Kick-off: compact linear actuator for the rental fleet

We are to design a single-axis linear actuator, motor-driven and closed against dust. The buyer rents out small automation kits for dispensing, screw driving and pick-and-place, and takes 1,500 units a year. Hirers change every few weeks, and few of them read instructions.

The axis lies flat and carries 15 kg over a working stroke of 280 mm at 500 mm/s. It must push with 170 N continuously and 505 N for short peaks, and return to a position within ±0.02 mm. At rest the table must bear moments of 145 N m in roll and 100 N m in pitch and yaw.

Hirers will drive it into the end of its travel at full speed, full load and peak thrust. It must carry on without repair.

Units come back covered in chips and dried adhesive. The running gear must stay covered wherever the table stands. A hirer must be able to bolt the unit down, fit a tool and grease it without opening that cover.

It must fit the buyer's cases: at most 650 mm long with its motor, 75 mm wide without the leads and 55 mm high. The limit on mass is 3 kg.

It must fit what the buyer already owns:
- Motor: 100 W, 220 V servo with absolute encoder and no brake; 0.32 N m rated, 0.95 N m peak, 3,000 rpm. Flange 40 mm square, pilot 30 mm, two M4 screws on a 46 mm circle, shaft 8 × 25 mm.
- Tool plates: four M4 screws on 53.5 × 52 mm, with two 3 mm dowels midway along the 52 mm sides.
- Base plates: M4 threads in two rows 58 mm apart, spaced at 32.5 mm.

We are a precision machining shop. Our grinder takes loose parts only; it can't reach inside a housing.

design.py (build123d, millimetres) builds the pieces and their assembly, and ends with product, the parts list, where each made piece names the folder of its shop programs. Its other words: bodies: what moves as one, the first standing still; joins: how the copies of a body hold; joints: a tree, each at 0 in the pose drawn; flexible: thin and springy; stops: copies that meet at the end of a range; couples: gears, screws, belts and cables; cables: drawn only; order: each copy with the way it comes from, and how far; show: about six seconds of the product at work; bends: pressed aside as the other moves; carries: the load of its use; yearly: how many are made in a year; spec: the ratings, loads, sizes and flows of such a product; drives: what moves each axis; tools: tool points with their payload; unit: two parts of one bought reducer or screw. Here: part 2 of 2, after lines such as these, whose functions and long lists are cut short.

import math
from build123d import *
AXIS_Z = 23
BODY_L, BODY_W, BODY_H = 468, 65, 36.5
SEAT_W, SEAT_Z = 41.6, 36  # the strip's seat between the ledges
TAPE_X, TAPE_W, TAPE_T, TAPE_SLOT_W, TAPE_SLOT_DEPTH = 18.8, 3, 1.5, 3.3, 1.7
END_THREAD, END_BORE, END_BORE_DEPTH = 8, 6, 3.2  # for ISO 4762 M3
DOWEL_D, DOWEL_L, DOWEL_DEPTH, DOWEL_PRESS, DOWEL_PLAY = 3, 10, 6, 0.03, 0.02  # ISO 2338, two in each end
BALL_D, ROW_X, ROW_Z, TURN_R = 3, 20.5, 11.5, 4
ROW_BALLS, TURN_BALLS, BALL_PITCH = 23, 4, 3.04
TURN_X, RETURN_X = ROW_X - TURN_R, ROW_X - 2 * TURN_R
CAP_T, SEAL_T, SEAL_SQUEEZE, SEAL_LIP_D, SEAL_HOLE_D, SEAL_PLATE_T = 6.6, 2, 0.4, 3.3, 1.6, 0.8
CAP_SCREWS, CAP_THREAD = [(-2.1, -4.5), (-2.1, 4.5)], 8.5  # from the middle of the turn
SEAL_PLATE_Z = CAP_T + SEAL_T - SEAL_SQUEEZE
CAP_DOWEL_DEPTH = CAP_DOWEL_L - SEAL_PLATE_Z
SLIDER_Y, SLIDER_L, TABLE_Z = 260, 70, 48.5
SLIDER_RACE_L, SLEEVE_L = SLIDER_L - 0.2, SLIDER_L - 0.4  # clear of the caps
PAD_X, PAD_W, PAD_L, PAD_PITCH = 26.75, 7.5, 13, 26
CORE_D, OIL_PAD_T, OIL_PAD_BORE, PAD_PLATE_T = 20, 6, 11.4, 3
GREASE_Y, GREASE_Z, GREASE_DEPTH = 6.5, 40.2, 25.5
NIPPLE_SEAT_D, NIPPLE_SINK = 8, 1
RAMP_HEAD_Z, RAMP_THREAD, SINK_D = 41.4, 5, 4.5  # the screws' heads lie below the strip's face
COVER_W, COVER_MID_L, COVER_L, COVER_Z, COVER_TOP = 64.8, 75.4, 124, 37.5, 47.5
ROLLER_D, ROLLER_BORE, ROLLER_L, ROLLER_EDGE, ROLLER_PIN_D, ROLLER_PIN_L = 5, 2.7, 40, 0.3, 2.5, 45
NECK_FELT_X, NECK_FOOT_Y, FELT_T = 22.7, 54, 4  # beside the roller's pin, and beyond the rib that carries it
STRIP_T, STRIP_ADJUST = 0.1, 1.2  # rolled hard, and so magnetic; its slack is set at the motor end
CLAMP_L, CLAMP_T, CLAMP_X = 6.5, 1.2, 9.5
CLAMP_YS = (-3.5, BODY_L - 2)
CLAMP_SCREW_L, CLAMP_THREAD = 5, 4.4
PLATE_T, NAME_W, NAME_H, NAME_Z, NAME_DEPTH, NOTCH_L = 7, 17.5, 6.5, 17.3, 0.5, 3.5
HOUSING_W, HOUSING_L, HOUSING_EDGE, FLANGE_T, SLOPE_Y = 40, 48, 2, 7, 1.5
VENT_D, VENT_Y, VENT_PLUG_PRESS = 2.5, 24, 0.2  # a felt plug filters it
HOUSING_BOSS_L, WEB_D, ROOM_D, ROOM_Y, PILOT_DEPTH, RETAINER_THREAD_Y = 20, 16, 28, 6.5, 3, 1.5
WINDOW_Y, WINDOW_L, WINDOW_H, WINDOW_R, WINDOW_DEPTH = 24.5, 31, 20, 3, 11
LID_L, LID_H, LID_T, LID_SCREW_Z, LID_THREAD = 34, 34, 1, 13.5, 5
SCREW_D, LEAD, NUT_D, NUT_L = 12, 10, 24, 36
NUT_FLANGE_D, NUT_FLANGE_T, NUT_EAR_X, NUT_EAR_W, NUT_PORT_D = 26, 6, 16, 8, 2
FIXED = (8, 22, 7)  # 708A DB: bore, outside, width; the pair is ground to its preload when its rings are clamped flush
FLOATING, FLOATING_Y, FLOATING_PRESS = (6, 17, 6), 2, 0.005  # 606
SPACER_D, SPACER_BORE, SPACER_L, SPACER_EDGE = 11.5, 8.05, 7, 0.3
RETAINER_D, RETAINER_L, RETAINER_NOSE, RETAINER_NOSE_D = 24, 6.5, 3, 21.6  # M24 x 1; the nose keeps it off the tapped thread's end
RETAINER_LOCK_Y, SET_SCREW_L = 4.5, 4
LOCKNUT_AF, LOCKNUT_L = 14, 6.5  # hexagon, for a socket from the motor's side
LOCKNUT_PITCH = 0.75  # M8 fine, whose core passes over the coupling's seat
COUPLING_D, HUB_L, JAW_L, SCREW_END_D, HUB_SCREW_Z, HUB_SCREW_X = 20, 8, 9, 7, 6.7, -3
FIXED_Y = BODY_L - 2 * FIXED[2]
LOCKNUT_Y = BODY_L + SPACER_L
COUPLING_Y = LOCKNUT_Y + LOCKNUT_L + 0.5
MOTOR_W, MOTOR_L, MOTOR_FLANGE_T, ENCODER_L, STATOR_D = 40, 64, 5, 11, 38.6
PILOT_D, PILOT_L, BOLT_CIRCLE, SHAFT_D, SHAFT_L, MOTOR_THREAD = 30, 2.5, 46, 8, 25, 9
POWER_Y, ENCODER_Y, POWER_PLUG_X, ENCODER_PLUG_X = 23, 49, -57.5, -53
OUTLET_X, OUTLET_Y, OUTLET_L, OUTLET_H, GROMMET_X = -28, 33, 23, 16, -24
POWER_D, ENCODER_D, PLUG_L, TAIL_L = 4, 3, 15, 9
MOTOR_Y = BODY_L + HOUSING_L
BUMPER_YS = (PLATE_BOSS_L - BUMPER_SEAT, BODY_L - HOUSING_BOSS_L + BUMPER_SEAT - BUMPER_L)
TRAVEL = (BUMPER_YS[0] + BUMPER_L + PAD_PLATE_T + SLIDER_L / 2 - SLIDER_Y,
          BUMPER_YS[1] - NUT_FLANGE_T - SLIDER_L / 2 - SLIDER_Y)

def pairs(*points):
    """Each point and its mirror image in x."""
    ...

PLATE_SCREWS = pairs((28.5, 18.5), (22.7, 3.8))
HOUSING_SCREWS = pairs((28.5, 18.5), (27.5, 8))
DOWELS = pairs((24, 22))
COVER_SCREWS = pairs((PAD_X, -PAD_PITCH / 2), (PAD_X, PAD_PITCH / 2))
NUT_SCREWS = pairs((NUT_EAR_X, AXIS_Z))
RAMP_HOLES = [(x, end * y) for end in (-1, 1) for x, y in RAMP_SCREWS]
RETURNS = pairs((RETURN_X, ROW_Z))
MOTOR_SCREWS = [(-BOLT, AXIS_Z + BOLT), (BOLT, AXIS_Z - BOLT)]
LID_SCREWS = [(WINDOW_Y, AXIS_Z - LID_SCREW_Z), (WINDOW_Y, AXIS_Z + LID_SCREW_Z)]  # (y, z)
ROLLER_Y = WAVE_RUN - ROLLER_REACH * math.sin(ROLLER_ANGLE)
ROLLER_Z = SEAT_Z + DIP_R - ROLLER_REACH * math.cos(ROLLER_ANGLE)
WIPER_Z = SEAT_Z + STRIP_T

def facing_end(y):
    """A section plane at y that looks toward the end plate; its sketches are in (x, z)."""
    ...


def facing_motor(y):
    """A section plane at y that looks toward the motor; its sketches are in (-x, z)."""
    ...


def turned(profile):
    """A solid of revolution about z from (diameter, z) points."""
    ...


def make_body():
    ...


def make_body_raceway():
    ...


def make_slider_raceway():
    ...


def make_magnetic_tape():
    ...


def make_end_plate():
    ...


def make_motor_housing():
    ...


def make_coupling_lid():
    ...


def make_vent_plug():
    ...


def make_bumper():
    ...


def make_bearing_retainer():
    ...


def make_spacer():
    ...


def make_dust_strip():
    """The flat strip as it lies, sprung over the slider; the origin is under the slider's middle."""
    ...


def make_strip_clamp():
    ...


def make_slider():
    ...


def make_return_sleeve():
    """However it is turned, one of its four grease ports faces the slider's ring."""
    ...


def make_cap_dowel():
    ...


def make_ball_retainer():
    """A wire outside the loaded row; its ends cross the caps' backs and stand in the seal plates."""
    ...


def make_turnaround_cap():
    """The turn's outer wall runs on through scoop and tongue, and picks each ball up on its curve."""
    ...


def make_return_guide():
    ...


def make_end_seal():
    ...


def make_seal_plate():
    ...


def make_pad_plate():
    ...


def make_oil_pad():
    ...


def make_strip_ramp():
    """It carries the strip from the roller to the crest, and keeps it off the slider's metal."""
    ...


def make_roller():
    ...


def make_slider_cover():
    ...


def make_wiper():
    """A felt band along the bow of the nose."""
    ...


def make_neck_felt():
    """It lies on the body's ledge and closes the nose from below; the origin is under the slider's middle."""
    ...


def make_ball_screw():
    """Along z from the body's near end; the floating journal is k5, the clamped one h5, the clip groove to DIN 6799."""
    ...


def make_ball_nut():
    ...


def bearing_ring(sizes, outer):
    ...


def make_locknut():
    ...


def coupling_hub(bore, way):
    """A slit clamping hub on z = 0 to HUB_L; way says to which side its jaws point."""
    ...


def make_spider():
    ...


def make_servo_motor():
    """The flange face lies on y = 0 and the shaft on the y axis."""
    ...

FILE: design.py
def rotor(play=0.0, gap=0.0):
    """Shaft, magnet stack and encoder disc along z; with play and gap, the room that they turn in."""
    shaft, stack, disc = SHAFT_D + 2 * play, (12 - gap, 42 + gap), (MOTOR_L - 8 - gap, MOTOR_L - 7 + gap)
    return turned([(0, -SHAFT_L), (shaft - 0.8, -SHAFT_L), (shaft, 0.4 - SHAFT_L), (shaft, stack[0]), (17 + 2 * gap, stack[0]),
                   (17 + 2 * gap, stack[1]), (shaft, stack[1]), (shaft, disc[0]), (22 + 2 * gap, disc[0]),
                   (22 + 2 * gap, disc[1]), (0, disc[1])])


def plug(rows, width, lead):
    """A keyed plug with rows x rows poles; it points to -x, and its lead comes from +x."""
    pitch = (width - 0.8) / rows
    with BuildPart() as part:
        with BuildSketch(Plane.YZ):
            Rectangle(width, width)
        extrude(amount=-0.6 * PLUG_L)
        with BuildSketch(Plane.YZ):
            Rectangle(width - 0.9, width - 0.9)
        extrude(amount=-PLUG_L)
        with Locations((-0.35 * PLUG_L, width / 2, width / 6)):  # latch
            Box(0.55 * PLUG_L, 2.4, width / 2)
        for x, depth in ((0, -1.5), (-PLUG_L, 5)):
            with BuildSketch(Plane.YZ.offset(x)):
                with GridLocations(pitch, pitch, rows, rows):
                    Rectangle(pitch - 0.8, pitch - 0.8)
            extrude(amount=depth, mode=Mode.SUBTRACT)
        with Locations(Rot(Y=90)):  # the cores and their shrink sleeve
            add(turned([(0, -2), (2.2, -2), (2.2, 2.5), (lead + 0.9, 4.5), (lead + 0.9, TAIL_L - 2), (lead, TAIL_L), (0, TAIL_L)]))
    return part.part


def make_grease_nipple():
    """DIN 3405 funnel nipple; its shoulder lies on z = 0."""
    with BuildPart() as nipple:
        with BuildSketch():
            RegularPolygon(2.5, 6, major_radius=False, rotation=30)
        extrude(amount=2.5)
        add(turned([(0, 0), (0, -4.5), (4, -4.5), (4, 0)]))
        with Locations((0, 0, 2.5)):
            CounterSinkHole(0.6, 2, None, 120)
    return nipple.part


def make_clip():
    """DIN 6799, groove 5."""
    with BuildPart() as clip:
        with BuildSketch():
            Circle(5.5)
            Circle(2.5, mode=Mode.SUBTRACT)
            Rectangle(4.1, 6, align=(Align.CENTER, Align.MAX), mode=Mode.SUBTRACT)
        extrude(amount=0.7)
    return clip.part


def make_ball():
    with BuildPart() as ball:
        Sphere(BALL_D / 2)
    return ball.part


def parallel_pin(d, length):
    """ISO 2338."""
    return turned([(0, 0), (0.8 * d, 0), (d, 0.1 * d), (d, length - 0.1 * d), (0.8 * d, length), (0, length)])


def socket_screw(size, length, head, key, top):
    """head: (diameter, z) points from the shank to the head's top; the shank points to -z."""
    tip = 0.12 * size
    with BuildPart() as screw:
        add(turned([(0, -length), (size - 2 * tip, -length), (size, tip - length), *head, (0, top)]))
        with BuildSketch(Plane.XY.offset(top)):
            RegularPolygon(key / 2, 6, major_radius=False)
        extrude(amount=-0.42 * size, mode=Mode.SUBTRACT)
    return screw.part


def cap_screw(size, length):
    """ISO 4762."""
    d, key = {2: (3.8, 1.5), 2.5: (4.5, 2), 3: (5.5, 2.5), 4: (7, 3)}[size]
    return socket_screw(size, length, [(size, 0), (d, 0), (d, 0.9 * size), (d - 0.18 * size, size)], key, size)


def button_screw(length):
    """ISO 7380 M2.5."""
    return socket_screw(2.5, length, [(2.5, 0), (4.7, 0), (4.7, 0.2), (4.2, 0.65), (3.3, 1.1), (2, 1.4)], 1.5, 1.4)


def countersunk_screw(length):
    """ISO 10642 M2."""
    return socket_screw(2, length, [(2, -1.24), (4.48, 0)], 1.3, 0)


def set_screw(length):
    """ISO 4026 M3."""
    return socket_screw(3, length, [(3, 0)], 1.5, 0)


def circuit():
    """The centres (x, y) of the +x circuit's balls: loaded row, return row, near turn, far turn."""
    row = [(k - (ROW_BALLS - 1) / 2) * BALL_PITCH for k in range(ROW_BALLS)]
    angles = [math.pi * (k + 0.5) / TURN_BALLS for k in range(TURN_BALLS)]
    turns = [(TURN_X + TURN_R * math.cos(a), end * (SLIDER_L / 2 + TURN_R * math.sin(a))) for end in (-1, 1) for a in angles]
    return [(ROW_X, y) for y in row] + [(RETURN_X, y) for y in row] + turns


def to_motor(y, x=0.0, z=AXIS_Z):
    """A place whose z axis points along +y and whose y axis points up."""
    return Pos(x, 0, z) * facing_motor(y).location


def to_end(y, x=0.0, z=AXIS_Z):
    """A place whose z axis points along -y and whose y axis points up."""
    return Pos(x, 0, z) * facing_end(y).location


if __name__ == "__main__":
    near, far = SLIDER_Y - SLIDER_L / 2, SLIDER_Y + SLIDER_L / 2
    slider_at = Pos(0, SLIDER_Y, 0)
    both_ends = [slider_at * Rot(Z=180), slider_at]
    turns = [to_end(near, TURN_X, ROW_Z), to_end(near, -TURN_X, ROW_Z) * Rot(Z=180),
             to_motor(far, TURN_X, ROW_Z) * Rot(Z=180), to_motor(far, -TURN_X, ROW_Z)]
    far_side = Rot(Y=-90)
    hub_ys = (COUPLING_Y, COUPLING_Y + HUB_L + JAW_L)
    clamp_z = SEAT_Z + STRIP_T

    body_raceway, slider_raceway, tape, ball = make_body_raceway(), make_slider_raceway(), make_magnetic_tape(), make_ball()
    cap, guide, seal, seal_plate = make_turnaround_cap(), make_return_guide(), make_end_seal(), make_seal_plate()
    sleeve, oil_pad, ramp, roller, wiper = make_return_sleeve(), make_oil_pad(), make_strip_ramp(), make_roller(), make_wiper()
    bumper, spacer, clamp, cap_dowel, wire = make_bumper(), make_spacer(), make_strip_clamp(), make_cap_dowel(), make_ball_retainer()
    dowel, roller_pin, grub = parallel_pin(DOWEL_D, DOWEL_L), parallel_pin(ROLLER_PIN_D, ROLLER_PIN_L), set_screw(SET_SCREW_L)
    fixed_outer, fixed_inner = bearing_ring(FIXED, True), bearing_ring(FIXED, False)
    m2x16, m25x8, m4x12 = cap_screw(2, 16), cap_screw(2.5, 8), cap_screw(4, 12)
    m3x8, m3x10, m3x12 = cap_screw(3, 8), cap_screw(3, 10), cap_screw(3, 12)
    button, countersunk, neck_felt = button_screw(CLAMP_SCREW_L), countersunk_screw(6), make_neck_felt()
    on_ledges = [Pos(Z=BODY_H), Pos(Z=BODY_H + FELT_T) * Rot(Y=180)]  # the flat felt is turned over for the other side

    assembly = Compound(children=[
        Pos(0, 0, 0) * make_body(),  # Body-1
        Pos(ROW_X, BODY_L / 2, ROW_Z) * body_raceway,  # Body raceway-1
        Pos(-ROW_X, BODY_L / 2, ROW_Z) * Rot(Z=180) * body_raceway,  # Body raceway-2
        *[Pos(x, y, SEAT_Z - TAPE_SLOT_DEPTH) * tape for x, y in pairs((TAPE_X, BODY_L / 2))],  # Magnetic tape
        Pos(0, 0, 0) * make_end_plate(),  # End plate-1
        Pos(0, BODY_L, 0) * make_motor_housing(),  # Motor housing-1
        *[to_motor(BODY_L - DOWEL_DEPTH, x, z) * dowel for x, z in DOWELS],  # Dowel
        *[to_end(DOWEL_DEPTH, x, z) * dowel for x, z in DOWELS],  # Dowel
        *[to_end(END_BORE_DEPTH - PLATE_T, x, z) * m3x10 for x, z in PLATE_SCREWS],  # End screw
        *[to_motor(BODY_L + FLANGE_T - END_BORE_DEPTH, x, z) * m3x10 for x, z in HOUSING_SCREWS],  # End screw
        *[to_motor(y) * bumper for y in BUMPER_YS],  # Bumper
        Pos(LID_T - HOUSING_W / 2, BODY_L + WINDOW_Y, AXIS_Z) * far_side * make_coupling_lid(),  # Coupling lid-1
        Pos(HOUSING_W / 2 - 1 - FELT_T, BODY_L + VENT_Y, AXIS_Z) * Rot(Y=90) * make_vent_plug(),  # Vent plug-1
        Pos(0, SLIDER_Y, 0) * make_dust_strip(),  # Dust strip-1
        *[Pos(0, y, clamp_z) * clamp for y in CLAMP_YS],  # Strip clamp
        *[Pos(x, y, clamp_z + CLAMP_T) * button for x, y in pairs(*[(CLAMP_X, y) for y in CLAMP_YS])],  # Button screw
        *[Pos(-HOUSING_W / 2, BODY_L + y, z) * far_side * button for y, z in LID_SCREWS],  # Button screw
        to_motor(0) * make_ball_screw(),  # Ball screw-1
        *[to_motor(FIXED_Y + k * FIXED[2]) * fixed_outer for k in range(2)],  # Fixed bearing outer
        *[to_motor(FIXED_Y + k * FIXED[2]) * fixed_inner for k in range(2)],  # Fixed bearing inner
        to_motor(BODY_L) * make_bearing_retainer(),  # Bearing retainer-1
        *[to_motor(y) * spacer for y in (FIXED_Y - SPACER_L, BODY_L)],  # Spacer
        to_motor(LOCKNUT_Y) * make_locknut(),  # Locknut-1
        Pos(-FIXED[0] / 2 - SET_SCREW_L, LOCKNUT_Y + LOCKNUT_L / 2 + 0.5, AXIS_Z) * far_side * grub,  # Set screw-1
        Pos(0, BODY_L + RETAINER_LOCK_Y, AXIS_Z - RETAINER_D / 2 - SET_SCREW_L) * Rot(X=180) * grub,  # Set screw-2
        to_motor(FLOATING_Y) * bearing_ring(FLOATING, True),  # Floating bearing outer-1
        to_motor(FLOATING_Y) * bearing_ring(FLOATING, False),  # Floating bearing inner-1
        to_end(FLOATING_Y) * make_clip(),  # Circlip-1
        to_motor(hub_ys[0]) * coupling_hub(SCREW_END_D, 1),  # Screw hub-1
        to_motor(COUPLING_Y + HUB_L) * make_spider(),  # Coupling spider-1
        to_motor(hub_ys[1]) * coupling_hub(SHAFT_D, -1),  # Motor hub-1
        *[Pos(HUB_SCREW_X, y + HUB_L / 2, AXIS_Z + HUB_SCREW_Z) * far_side * m25x8 for y in hub_ys],  # Hub screw
        Pos(0, MOTOR_Y, AXIS_Z) * make_servo_motor(),  # Servo motor-1
        to_motor(MOTOR_Y) * rotor(),  # Motor rotor-1
        Pos(POWER_PLUG_X, MOTOR_Y + POWER_Y, AXIS_Z) * plug(2, 6.2, POWER_D),  # Power plug-1
        Pos(ENCODER_PLUG_X, MOTOR_Y + ENCODER_Y, AXIS_Z) * plug(3, 8.8, ENCODER_D),  # Encoder plug-1
        *[to_motor(MOTOR_Y + MOTOR_FLANGE_T, x, z) * m4x12 for x, z in MOTOR_SCREWS],  # Motor screw
        slider_at * make_slider(),  # Slider-1
        Pos(ROW_X, SLIDER_Y, ROW_Z) * Rot(Z=180) * slider_raceway,  # Slider raceway-1
        Pos(-ROW_X, SLIDER_Y, ROW_Z) * slider_raceway,  # Slider raceway-2
        *[to_motor(SLIDER_Y - SLEEVE_L / 2, x, z) * sleeve for x, z in RETURNS],  # Return sleeve
        *[Pos(x, SLIDER_Y + y, ROW_Z) * ball for x, y in pairs(*circuit())],  # Ball
        *[end * Pos(ROW_X, 0, ROW_Z) * wire for end in reversed(both_ends)],  # Ball retainer
        *[turn * Pos(u, v, -CAP_DOWEL_DEPTH) * cap_dowel for turn in turns for u, v in CAP_SCREWS],  # Cap dowel
        *[turn * guide for turn in turns],  # Return guide
        *[turn * cap for turn in turns],  # Turnaround cap
        *[turn * Pos(Z=CAP_T) * seal for turn in turns],  # End seal
        *[turn * Pos(Z=SEAL_PLATE_Z) * seal_plate for turn in turns],  # Seal plate
        *[turn * Pos(u, v, SEAL_PLATE_Z + SEAL_PLATE_T) * m2x16 for turn in turns for u, v in CAP_SCREWS],  # Cap screw
        to_motor(far) * make_ball_nut(),  # Ball nut-1
        *[to_motor(far + NUT_FLANGE_T, x, z) * m3x12 for x, z in NUT_SCREWS],  # Flange screw
        *[to_motor(near) * Rot(Z=angle) * oil_pad for angle in (0, 180)],  # Oil pad
        to_end(near) * make_pad_plate(),  # Pad plate-1
        *[to_end(near - PAD_PLATE_T, x, z) * m3x8 for x, z in NUT_SCREWS],  # Plate screw
        *[end * ramp for end in both_ends],  # Strip ramp
        *[Pos(x, SLIDER_Y + y, RAMP_HEAD_Z) * countersunk for x, y in RAMP_HOLES],  # Ramp screw
        Pos(NIPPLE_SINK - PAD_X - PAD_W / 2, SLIDER_Y + GREASE_Y, GREASE_Z) * far_side * make_grease_nipple(),  # Grease nipple-1
        slider_at * make_slider_cover(),  # Slider cover-1
        *[end * Pos(ROLLER_L / 2, ROLLER_Y, ROLLER_Z) * far_side * roller for end in both_ends],  # Hold-down roller
        *[end * Pos(ROLLER_PIN_L / 2, ROLLER_Y, ROLLER_Z) * far_side * roller_pin for end in both_ends],  # Roller pin
        *[end * Pos(0, COVER_L / 2, WIPER_Z) * wiper for end in both_ends],  # Wiper
        *[end * ledge * neck_felt for end in both_ends for ledge in on_ledges],  # Neck felt
        *[Pos(x, SLIDER_Y + y, COVER_TOP) * countersunk for x, y in COVER_SCREWS],  # Cover screw
    ])


def copies(name, *numbers):
    return [f"{name}-{n}" for n in numbers]


def first(name, count):
    return copies(name, *range(1, count + 1))


def put(names, way, travel):
    return {"put": names, "from": way, "travel": travel}


def thread(male, d, pitch, start, end):
    return {"male": male, "d": d, "pitch": pitch, "from": start, "to": end}


UP, DOWN, END, MOTOR, NEAR_SIDE, FAR_SIDE = [0, 0, 1], [0, 0, -1], [0, -1, 0], [0, 1, 0], [1, 0, 0], [-1, 0, 0]
BALL_SCREW = "ball screw 1210, rolled, C7, with machined ends, a hex socket in one, and a nut whose flange is cut to two ears"
SERVO = "AC servo motor 220 V 100 W, 0.32 N m, 3000 rpm, 40 mm flange, 17-bit absolute encoder"
COUPLING = "clamping jaw coupling 20 x 25, bores 7 and 8"
FIXED_BEARING = "angular contact ball bearing 708A DB P5 8x22x7, matched back-to-back pair, light preload"
FLOATING_BEARING = "ball bearing 606-2RS 6x17x6"
HUB_THREAD = [thread(False, 2.5, 0.45, [-0.5, HUB_SCREW_Z, HUB_L / 2], [-7, HUB_SCREW_Z, HUB_L / 2])]
CIRCUIT = 2 * (ROW_BALLS + TURN_BALLS)


def fed_round(side, x, y):
    """The moves of a ball from (x, y) in the +x circuit back through the turn at its own end, and out of the open groove."""
    end = 1 if y > SLIDER_L / 2 else -1
    angles = [math.pi * k / (2 * TURN_BALLS) for k in range(2 * TURN_BALLS, -1, -1)]
    turn = [(TURN_X + TURN_R * math.cos(a), end * (SLIDER_L / 2 + TURN_R * math.sin(a))) for a in angles]
    way = [(x, y), *[p for p in turn if p[0] > x + 0.01 or end * y < SLIDER_L / 2],
           *[(ROW_X + out, end * (SLIDER_L / 2 - BALL_D)) for out in (0, BODY_W / 4)]]
    return [[side * (b[0] - a[0]), b[1] - a[1], 0] for a, b in zip(way, way[1:])]


def fill_circuit(n, side):
    """With this side up: balls are fed round the return, laid in the groove, and shut in by retainer, seals and plates.
    The caps' screws are tightened to 0.15 N m, onto their hollow dowels."""
    out, centres = [side, 0, 0], circuit()
    hidden = sorted(range(ROW_BALLS, CIRCUIT), key=lambda k: (centres[k][0], -centres[k][1]))
    return [*[{"put": copies("Ball", 2 * k + n), "path": fed_round(side, *centres[k])} for k in hidden],
            *[put(copies("Ball", *[2 * k + n for k in range(start, ROW_BALLS, 2)]), out, BODY_W / 4) for start in (0, 1)],
            put(copies("Ball retainer", n), out, BODY_W / 4),
            *[step for cap, way in ((n, END), (n + 2, MOTOR)) for step in (
                put(copies("End seal", cap), way, 15), put(copies("Seal plate", cap), way, 15),
                put(copies("Cap screw", 2 * cap - 1, 2 * cap), way, 20))]]


product = {
    "name": "Strip-sealed single-axis ball screw actuator",
    "yearly": 1500,
    "pieces": {
        "Body": {"folder": "body", "material": "aluminium 6063-T6", "finish": "anodised aluminium"},
        "Body raceway": {"folder": "body_raceway", "material": "bearing steel 100Cr6", "finish": "steel"},
        "End plate": {"folder": "end_plate", "material": "aluminium 6061-T6", "finish": "#85878e paint"},
        "Motor housing": {"folder": "motor_housing", "material": "aluminium 6061-T6", "finish": "anodised aluminium",
                          "threads": [thread(False, RETAINER_D, 1, [0, ROOM_Y, AXIS_Z], [0, RETAINER_THREAD_Y, AXIS_Z])]},
        "Coupling lid": {"folder": "coupling_lid", "material": "aluminium 5052-H32", "finish": "anodised aluminium"},
        "Bumper": {"folder": "bumper", "material": "TPU", "finish": "#d9a441 plastic"},
        "Bearing retainer": {"folder": "bearing_retainer", "material": "steel C45", "finish": "blackened steel",
                             "threads": [thread(True, RETAINER_D, 1, [0, 0, RETAINER_NOSE], [0, 0, RETAINER_L])]},
        "Spacer": {"folder": "spacer", "material": "steel C45", "finish": "blackened steel"},
        "Dust strip": {"folder": "dust_strip", "material": "stainless spring steel 301", "finish": "stainless steel", "flexible": True},
        "Strip clamp": {"folder": "strip_clamp", "material": "stainless steel 304", "finish": "stainless steel"},
        "Slider": {"folder": "slider", "material": "aluminium 6061-T6", "finish": "anodised aluminium"},
        "Slider raceway": {"folder": "slider_raceway", "material": "bearing steel 100Cr6", "finish": "steel"},
        "Return sleeve": {"folder": "return_sleeve", "material": "HDPE", "finish": "white plastic"},
        "Ball retainer": {"folder": "ball_retainer", "material": "stainless steel 304", "finish": "stainless steel"},
        "Cap dowel": {"folder": "cap_dowel", "material": "stainless steel 303", "finish": "stainless steel"},
        "Return guide": {"folder": "return_guide", "material": "acetal (POM)", "finish": "black plastic"},
        "Turnaround cap": {"folder": "turnaround_cap", "material": "acetal (POM)", "finish": "black plastic"},
        "End seal": {"folder": "end_seal", "material": "rubber NBR", "finish": "red rubber"},
        "Seal plate": {"folder": "seal_plate", "material": "stainless steel 304", "finish": "stainless steel"},
        "Oil pad": {"folder": "oil_pad", "material": "felt", "finish": "white felt"},
        "Pad plate": {"folder": "pad_plate", "material": "stainless steel 304", "finish": "stainless steel"},
        "Strip ramp": {"folder": "strip_ramp", "material": "acetal (POM)", "finish": "black plastic"},
        "Hold-down roller": {"folder": "hold_down_roller", "material": "acetal (POM)", "finish": "white plastic"},
        "Wiper": {"folder": "wiper", "material": "felt", "finish": "black felt"},
        "Neck felt": {"folder": "neck_felt", "material": "felt", "finish": "black felt"},
        "Vent plug": {"folder": "vent_plug", "material": "felt", "finish": "black felt"},
        "Slider cover": {"folder": "slider_cover", "material": "ABS", "finish": "#93959b plastic"},
        "Magnetic tape": {"bought": "flexible ferrite magnet tape 3 x 1.5", "finish": "black rubber", "grams": 8},
        "Ball screw": {"bought": BALL_SCREW, "material": "steel", "finish": "steel", "grams": 360,
                       "threads": [thread(True, FIXED[0], LOCKNUT_PITCH, [0, 0, LOCKNUT_Y - 2], [0, 0, COUPLING_Y])]},
        "Ball nut": {"bought": BALL_SCREW, "material": "steel", "finish": "steel", "grams": 110},
        "Fixed bearing outer": {"bought": FIXED_BEARING, "finish": "steel", "grams": 8},
        "Fixed bearing inner": {"bought": FIXED_BEARING, "finish": "steel", "grams": 4},
        "Floating bearing outer": {"bought": FLOATING_BEARING, "finish": "steel", "grams": 4},
        "Floating bearing inner": {"bought": FLOATING_BEARING, "finish": "steel", "grams": 2},
        "Locknut": {"bought": "hexagon bearing locknut M8 x 0.75, 14 across flats, for a set screw", "finish": "blackened steel", "grams": 7,
                    "threads": [thread(False, FIXED[0], LOCKNUT_PITCH, [0, 0, 0], [0, 0, LOCKNUT_L]),
                                thread(False, 3, 0.5, [LOCKNUT_AF / 2, 0, LOCKNUT_L / 2 + 0.5], [FIXED[0] / 2, 0, LOCKNUT_L / 2 + 0.5])]},
        "Screw hub": {"bought": COUPLING, "material": "aluminium", "finish": "aluminium", "grams": 7, "threads": HUB_THREAD},
        "Motor hub": {"bought": COUPLING, "material": "aluminium", "finish": "aluminium", "grams": 7, "threads": HUB_THREAD},
        "Coupling spider": {"bought": COUPLING, "material": "TPU", "finish": "red plastic", "grams": 2},
        "Servo motor": {"bought": SERVO, "finish": "#55565b paint", "grams": 330},
        "Motor rotor": {"bought": SERVO, "finish": "steel", "grams": 80},
        "Power plug": {"bought": "4-pole latching plug 250 V 5 A, on the motor's power lead", "finish": "black plastic", "grams": 2},
        "Encoder plug": {"bought": "9-pole latching plug, on the motor's encoder lead", "finish": "black plastic", "grams": 3},
        "Grease nipple": {"bought": "funnel grease nipple DIN 3405 M4", "material": "brass", "finish": "brass", "grams": 1,
                          "threads": [thread(True, 4, 0.7, [0, 0, 0], [0, 0, -4.5])]},
        "Ball": {"bought": "BALL 3"},
        "Circlip": {"bought": "DIN6799 5"},
        "Dowel": {"bought": "ISO2338 3x10"},
        "Roller pin": {"bought": "ISO2338 2.5x45"},
        # All screws are ordered with a locking patch, which their names leave out
        "End screw": {"bought": "ISO4762 M3x10", "finish": "stainless steel"},
        "Flange screw": {"bought": "ISO4762 M3x12"},
        "Plate screw": {"bought": "ISO4762 M3x8"},
        "Motor screw": {"bought": "ISO4762 M4x12", "finish": "blackened steel"},
        "Hub screw": {"bought": "ISO4762 M2.5x8", "finish": "blackened steel"},
        "Cap screw": {"bought": "ISO4762 M2x16"},
        "Ramp screw": {"bought": "ISO10642 M2x6"},
        "Button screw": {"bought": "ISO7380 M2.5x5", "finish": "stainless steel"},
        "Cover screw": {"bought": "ISO10642 M2x6", "finish": "stainless steel"},
        "Set screw": {"bought": "ISO4026 M3x4"},
    },
    "bodies": {
        "frame": ["Body-1"],
        "slider": ["Slider-1", "Ball nut-1", "Pad plate-1", "Grease nipple-1", "Slider cover-1", *first("Ball", 2 * CIRCUIT),
                   *[c for name in ("Slider raceway", "Return sleeve", "Flange screw", "Oil pad", "Plate screw", "Strip ramp",
                                    "Hold-down roller", "Roller pin", "Wiper", "Ball retainer") for c in first(name, 2)],
                   *[c for name in ("Return guide", "Turnaround cap", "End seal", "Seal plate", "Ramp screw", "Cover screw", "Neck felt")
                     for c in first(name, 4)],
                   *first("Cap screw", 8), *first("Cap dowel", 8)],
        "spindle": ["Ball screw-1", "Motor rotor-1", "Screw hub-1", "Coupling spider-1", "Motor hub-1", "Locknut-1", "Set screw-1",
                    "Floating bearing inner-1", "Circlip-1", *first("Fixed bearing inner", 2), *first("Spacer", 2), *first("Hub screw", 2)],
    },
    "joins": [
        *[[c, "Body-1", "press"] for c in first("Dowel", 4) + first("Body raceway", 2)],
        *[[c, "Body-1", "glue"] for c in first("Magnetic tape", 2)],
        *[[c, "Slider-1", "press"] for c in first("Slider raceway", 2)],
        *[[c, "Slider cover-1", "glue"] for c in first("Roller pin", 2) + first("Wiper", 2) + first("Neck felt", 4)],
        ["Floating bearing inner-1", "Ball screw-1", "press"],
        ["Bumper-1", "End plate-1", "press"],
        ["Bumper-2", "Motor housing-1", "press"],
        ["Vent plug-1", "Motor housing-1", "press"],
        ["Circlip-1", "Ball screw-1", "snap"],
        ["Screw hub-1", "Ball screw-1", "clamp"],
        ["Motor hub-1", "Motor rotor-1", "clamp"],
    ],
    "joints": [
        {"name": "stroke", "type": "slide", "on": "frame", "moves": "slider", "at": [0, SLIDER_Y, ROW_Z], "axis": MOTOR, "range": list(TRAVEL)},
        {"name": "spindle", "type": "hinge", "on": "frame", "moves": "spindle", "at": [0, FIXED_Y, AXIS_Z], "axis": MOTOR},
    ],
    "stops": [
        {"joint": "stroke", "at": TRAVEL[0], "between": ["Pad plate-1", "Bumper-1"]},
        {"joint": "stroke", "at": TRAVEL[1], "between": ["Ball nut-1", "Bumper-2"]},
    ],
    "couples": [{"follows": "spindle", "drive": "stroke", "ratio": -360 / LEAD, "between": ["Ball screw-1", "Ball nut-1"], "unit": True}],
    # 0.32 N m rated and 0.95 N m peak on a lead of 10 at 85 %; 3000 rpm
    "drives": [{"joint": "stroke", "by": ["Servo motor-1", "Motor rotor-1"], "rated": 170, "peak": 505, "speed": 500, "brake": False}],
    "tools": [{"on": "Slider-1", "at": [0, SLIDER_Y, TABLE_Z], "payload_kg": 15}],
    "carries": [{"on": ["Slider-1"], "newtons": 150}],
    "bends": [["Dust strip-1", c] for name in ("Strip ramp", "Hold-down roller", "Roller pin", "Wiper") for c in first(name, 2)]
             + [["Dust strip-1", c] for c in ["Slider-1", *first("Ramp screw", 4)]],
    # Rails, from the servo drive in the customer's cabinet, behind its breaker; the stop button opens its safe-torque-off input:
    #   motor: three phases 220 V, 1.1 A rated, 3.3 A peak, and the case's earth; 4 x 0.25 mm2 to the 4-pole plug
    #   encoder: 5 V 0.1 A, serial pair, battery and screen; to the 9-pole plug
    #   no brake, fan or limit switch: the encoder is absolute, and the drive holds the limits
    "cables": [
        {"d": d, "finish": "black rubber", "through": [["frame", [outlet, MOTOR_Y + y, AXIS_Z], FAR_SIDE],
                                                       ["frame", [x + TAIL_L, MOTOR_Y + y, AXIS_Z], FAR_SIDE]]}
        for d, outlet, x, y in ((POWER_D, GROMMET_X, POWER_PLUG_X, POWER_Y), (ENCODER_D, OUTLET_X, ENCODER_PLUG_X, ENCODER_Y))],
    "order": [
        {"put": ["Body-1"]},
        # Each raceway comes down through the mouth, and a roller presses it home from one end to the other
        *[{"put": copies("Body raceway", n), "path": [[-side * ROW_X, 0, 0], [0, 0, BODY_H]]} for n, side in ((1, 1), (2, -1))],
        put(first("Magnetic tape", 2), UP, 10),
        put(copies("Dowel", 1, 2), MOTOR, 15),
        put(copies("Dowel", 3, 4), END, 15),
        {"group": "carriage", "steps": [
            {"put": ["Slider-1"]},
            put(["Slider raceway-1"], NEAR_SIDE, 15),
            put(["Slider raceway-2"], FAR_SIDE, 15),
            put(first("Return sleeve", 2), END, SLIDER_L + 5),
            put(copies("Cap dowel", 1, 2, 3, 4), END, 10),
            put(copies("Cap dowel", 5, 6, 7, 8), MOTOR, 10),
            *[{"group": f"turn {n}", "steps": [{"put": copies("Turnaround cap", n)}, put(copies("Return guide", n), way, 10)]}
              for n, way in ((1, MOTOR), (2, MOTOR), (3, END), (4, END))],
            *[put([f"@turn {n}"], way, 15) for n, way in ((1, END), (2, END), (3, MOTOR), (4, MOTOR))],
            *fill_circuit(1, 1),
            *fill_circuit(2, -1),
            put(["Ball screw-1", "Ball nut-1"], MOTOR, BODY_L),
            put(first("Flange screw", 2), MOTOR, 15),  # left loose
            put(first("Oil pad", 2), END, SLIDER_Y),
            put(["Pad plate-1"], END, SLIDER_Y),
            put(first("Plate screw", 2), END, 15),
            put(["Grease nipple-1"], FAR_SIDE, 10),
            put(["Spacer-1"], MOTOR, 50),
            put(["Floating bearing outer-1", "Floating bearing inner-1"], END, 15),
            put(["Circlip-1"], UP, 12),
        ]},
        put(["@carriage"], MOTOR, BODY_L + 10),
        {"group": "motor end", "steps": [
            {"put": ["Motor housing-1"]},
            put(["Fixed bearing outer-1", "Fixed bearing inner-1"], MOTOR, 70),
            put(["Fixed bearing outer-2", "Fixed bearing inner-2"], MOTOR, 70),
            put(["Bearing retainer-1"], MOTOR, 60),
            put(["Set screw-2"], DOWN, 12),
            put(["Bumper-2"], END, 10),
            put(["Vent plug-1"], NEAR_SIDE, 10),
        ]},
        put(["@motor end"], MOTOR, 70),
        put(copies("End screw", 5, 6, 7, 8), MOTOR, 15),
        put(["Spacer-2"], MOTOR, 60),
        # A 14 mm socket through the motor's pilot tightens the locknut to 2.5 N m, against a key in the screw's far end
        put(["Locknut-1"], MOTOR, 50),
        put(["Set screw-1"], FAR_SIDE, 20),
        # The slider is run up to the motor end, where the fixed bearings centre the nut; there a ball-end driver
        # tightens the flange screws through the open top
        {"group": "far end", "steps": [{"put": ["End plate-1"]}, put(["Bumper-1"], MOTOR, 10)]},
        put(["@far end"], END, 35),
        put(first("End screw", 4), END, 15),
        put(["Screw hub-1", "Coupling spider-1", "Motor hub-1"], MOTOR, 40),
        put(["Servo motor-1", "Motor rotor-1", "Power plug-1", "Encoder plug-1"], MOTOR, 35),
        put(first("Motor screw", 2), MOTOR, 70),
        # The hub screws come in their hubs, and are only tightened here
        put(first("Hub screw", 2), FAR_SIDE, 30),
        put(["Coupling lid-1"], FAR_SIDE, 10),
        put(copies("Button screw", 5, 6), FAR_SIDE, 10),
        put(["Strip ramp-1"], UP, 15),
        put(["Strip ramp-2"], UP, 15),
        put(first("Ramp screw", 4), UP, 10),
        put(["Dust strip-1"], UP, 20),
        put(["Strip clamp-1"], UP, 10),
        put(copies("Button screw", 1, 2), UP, 10),
        *[{"group": f"roller {n}", "steps": [{"put": copies("Hold-down roller", n)}, put(copies("Roller pin", n), NEAR_SIDE, 50)]}
          for n in (1, 2)],
        {"group": "cover", "steps": [{"put": ["Slider cover-1"]}, put(["@roller 1"], DOWN, 10), put(["@roller 2"], DOWN, 10),
                                     put(first("Wiper", 2), DOWN, 10), put(first("Neck felt", 4), DOWN, 10)]},
        put(["@cover"], UP, 20),
        put(first("Cover screw", 4), UP, 10),
        # One stroke lays the strip down before its second end is clamped
        put(["Strip clamp-2"], UP, 10),
        put(copies("Button screw", 3, 4), UP, 10),
    ],
    "show": [
        {"move": {"stroke": TRAVEL[1] - 15}, "seconds": 1.2},
        {"move": {"stroke": TRAVEL[0] + 15}, "seconds": 2},
        {"move": {"stroke": -90}, "seconds": 0.8},
        {"move": {"stroke": 70}, "seconds": 1.2},
        {"move": {"stroke": 0}, "seconds": 0.8},
    ],
    "spec": {
        "size": [None, MOTOR_Y + MOTOR_L + PLATE_T, TABLE_Z],
        "grams": 2675,
        "volts": 220,
        "watts": 100,
        "mates": [["Motor housing-1", "PCD 46"], ["Slider-1", "M4"]],
        "loads": [{"on": "Slider-1", "newtons": 170, "way": MOTOR}],
    },
}
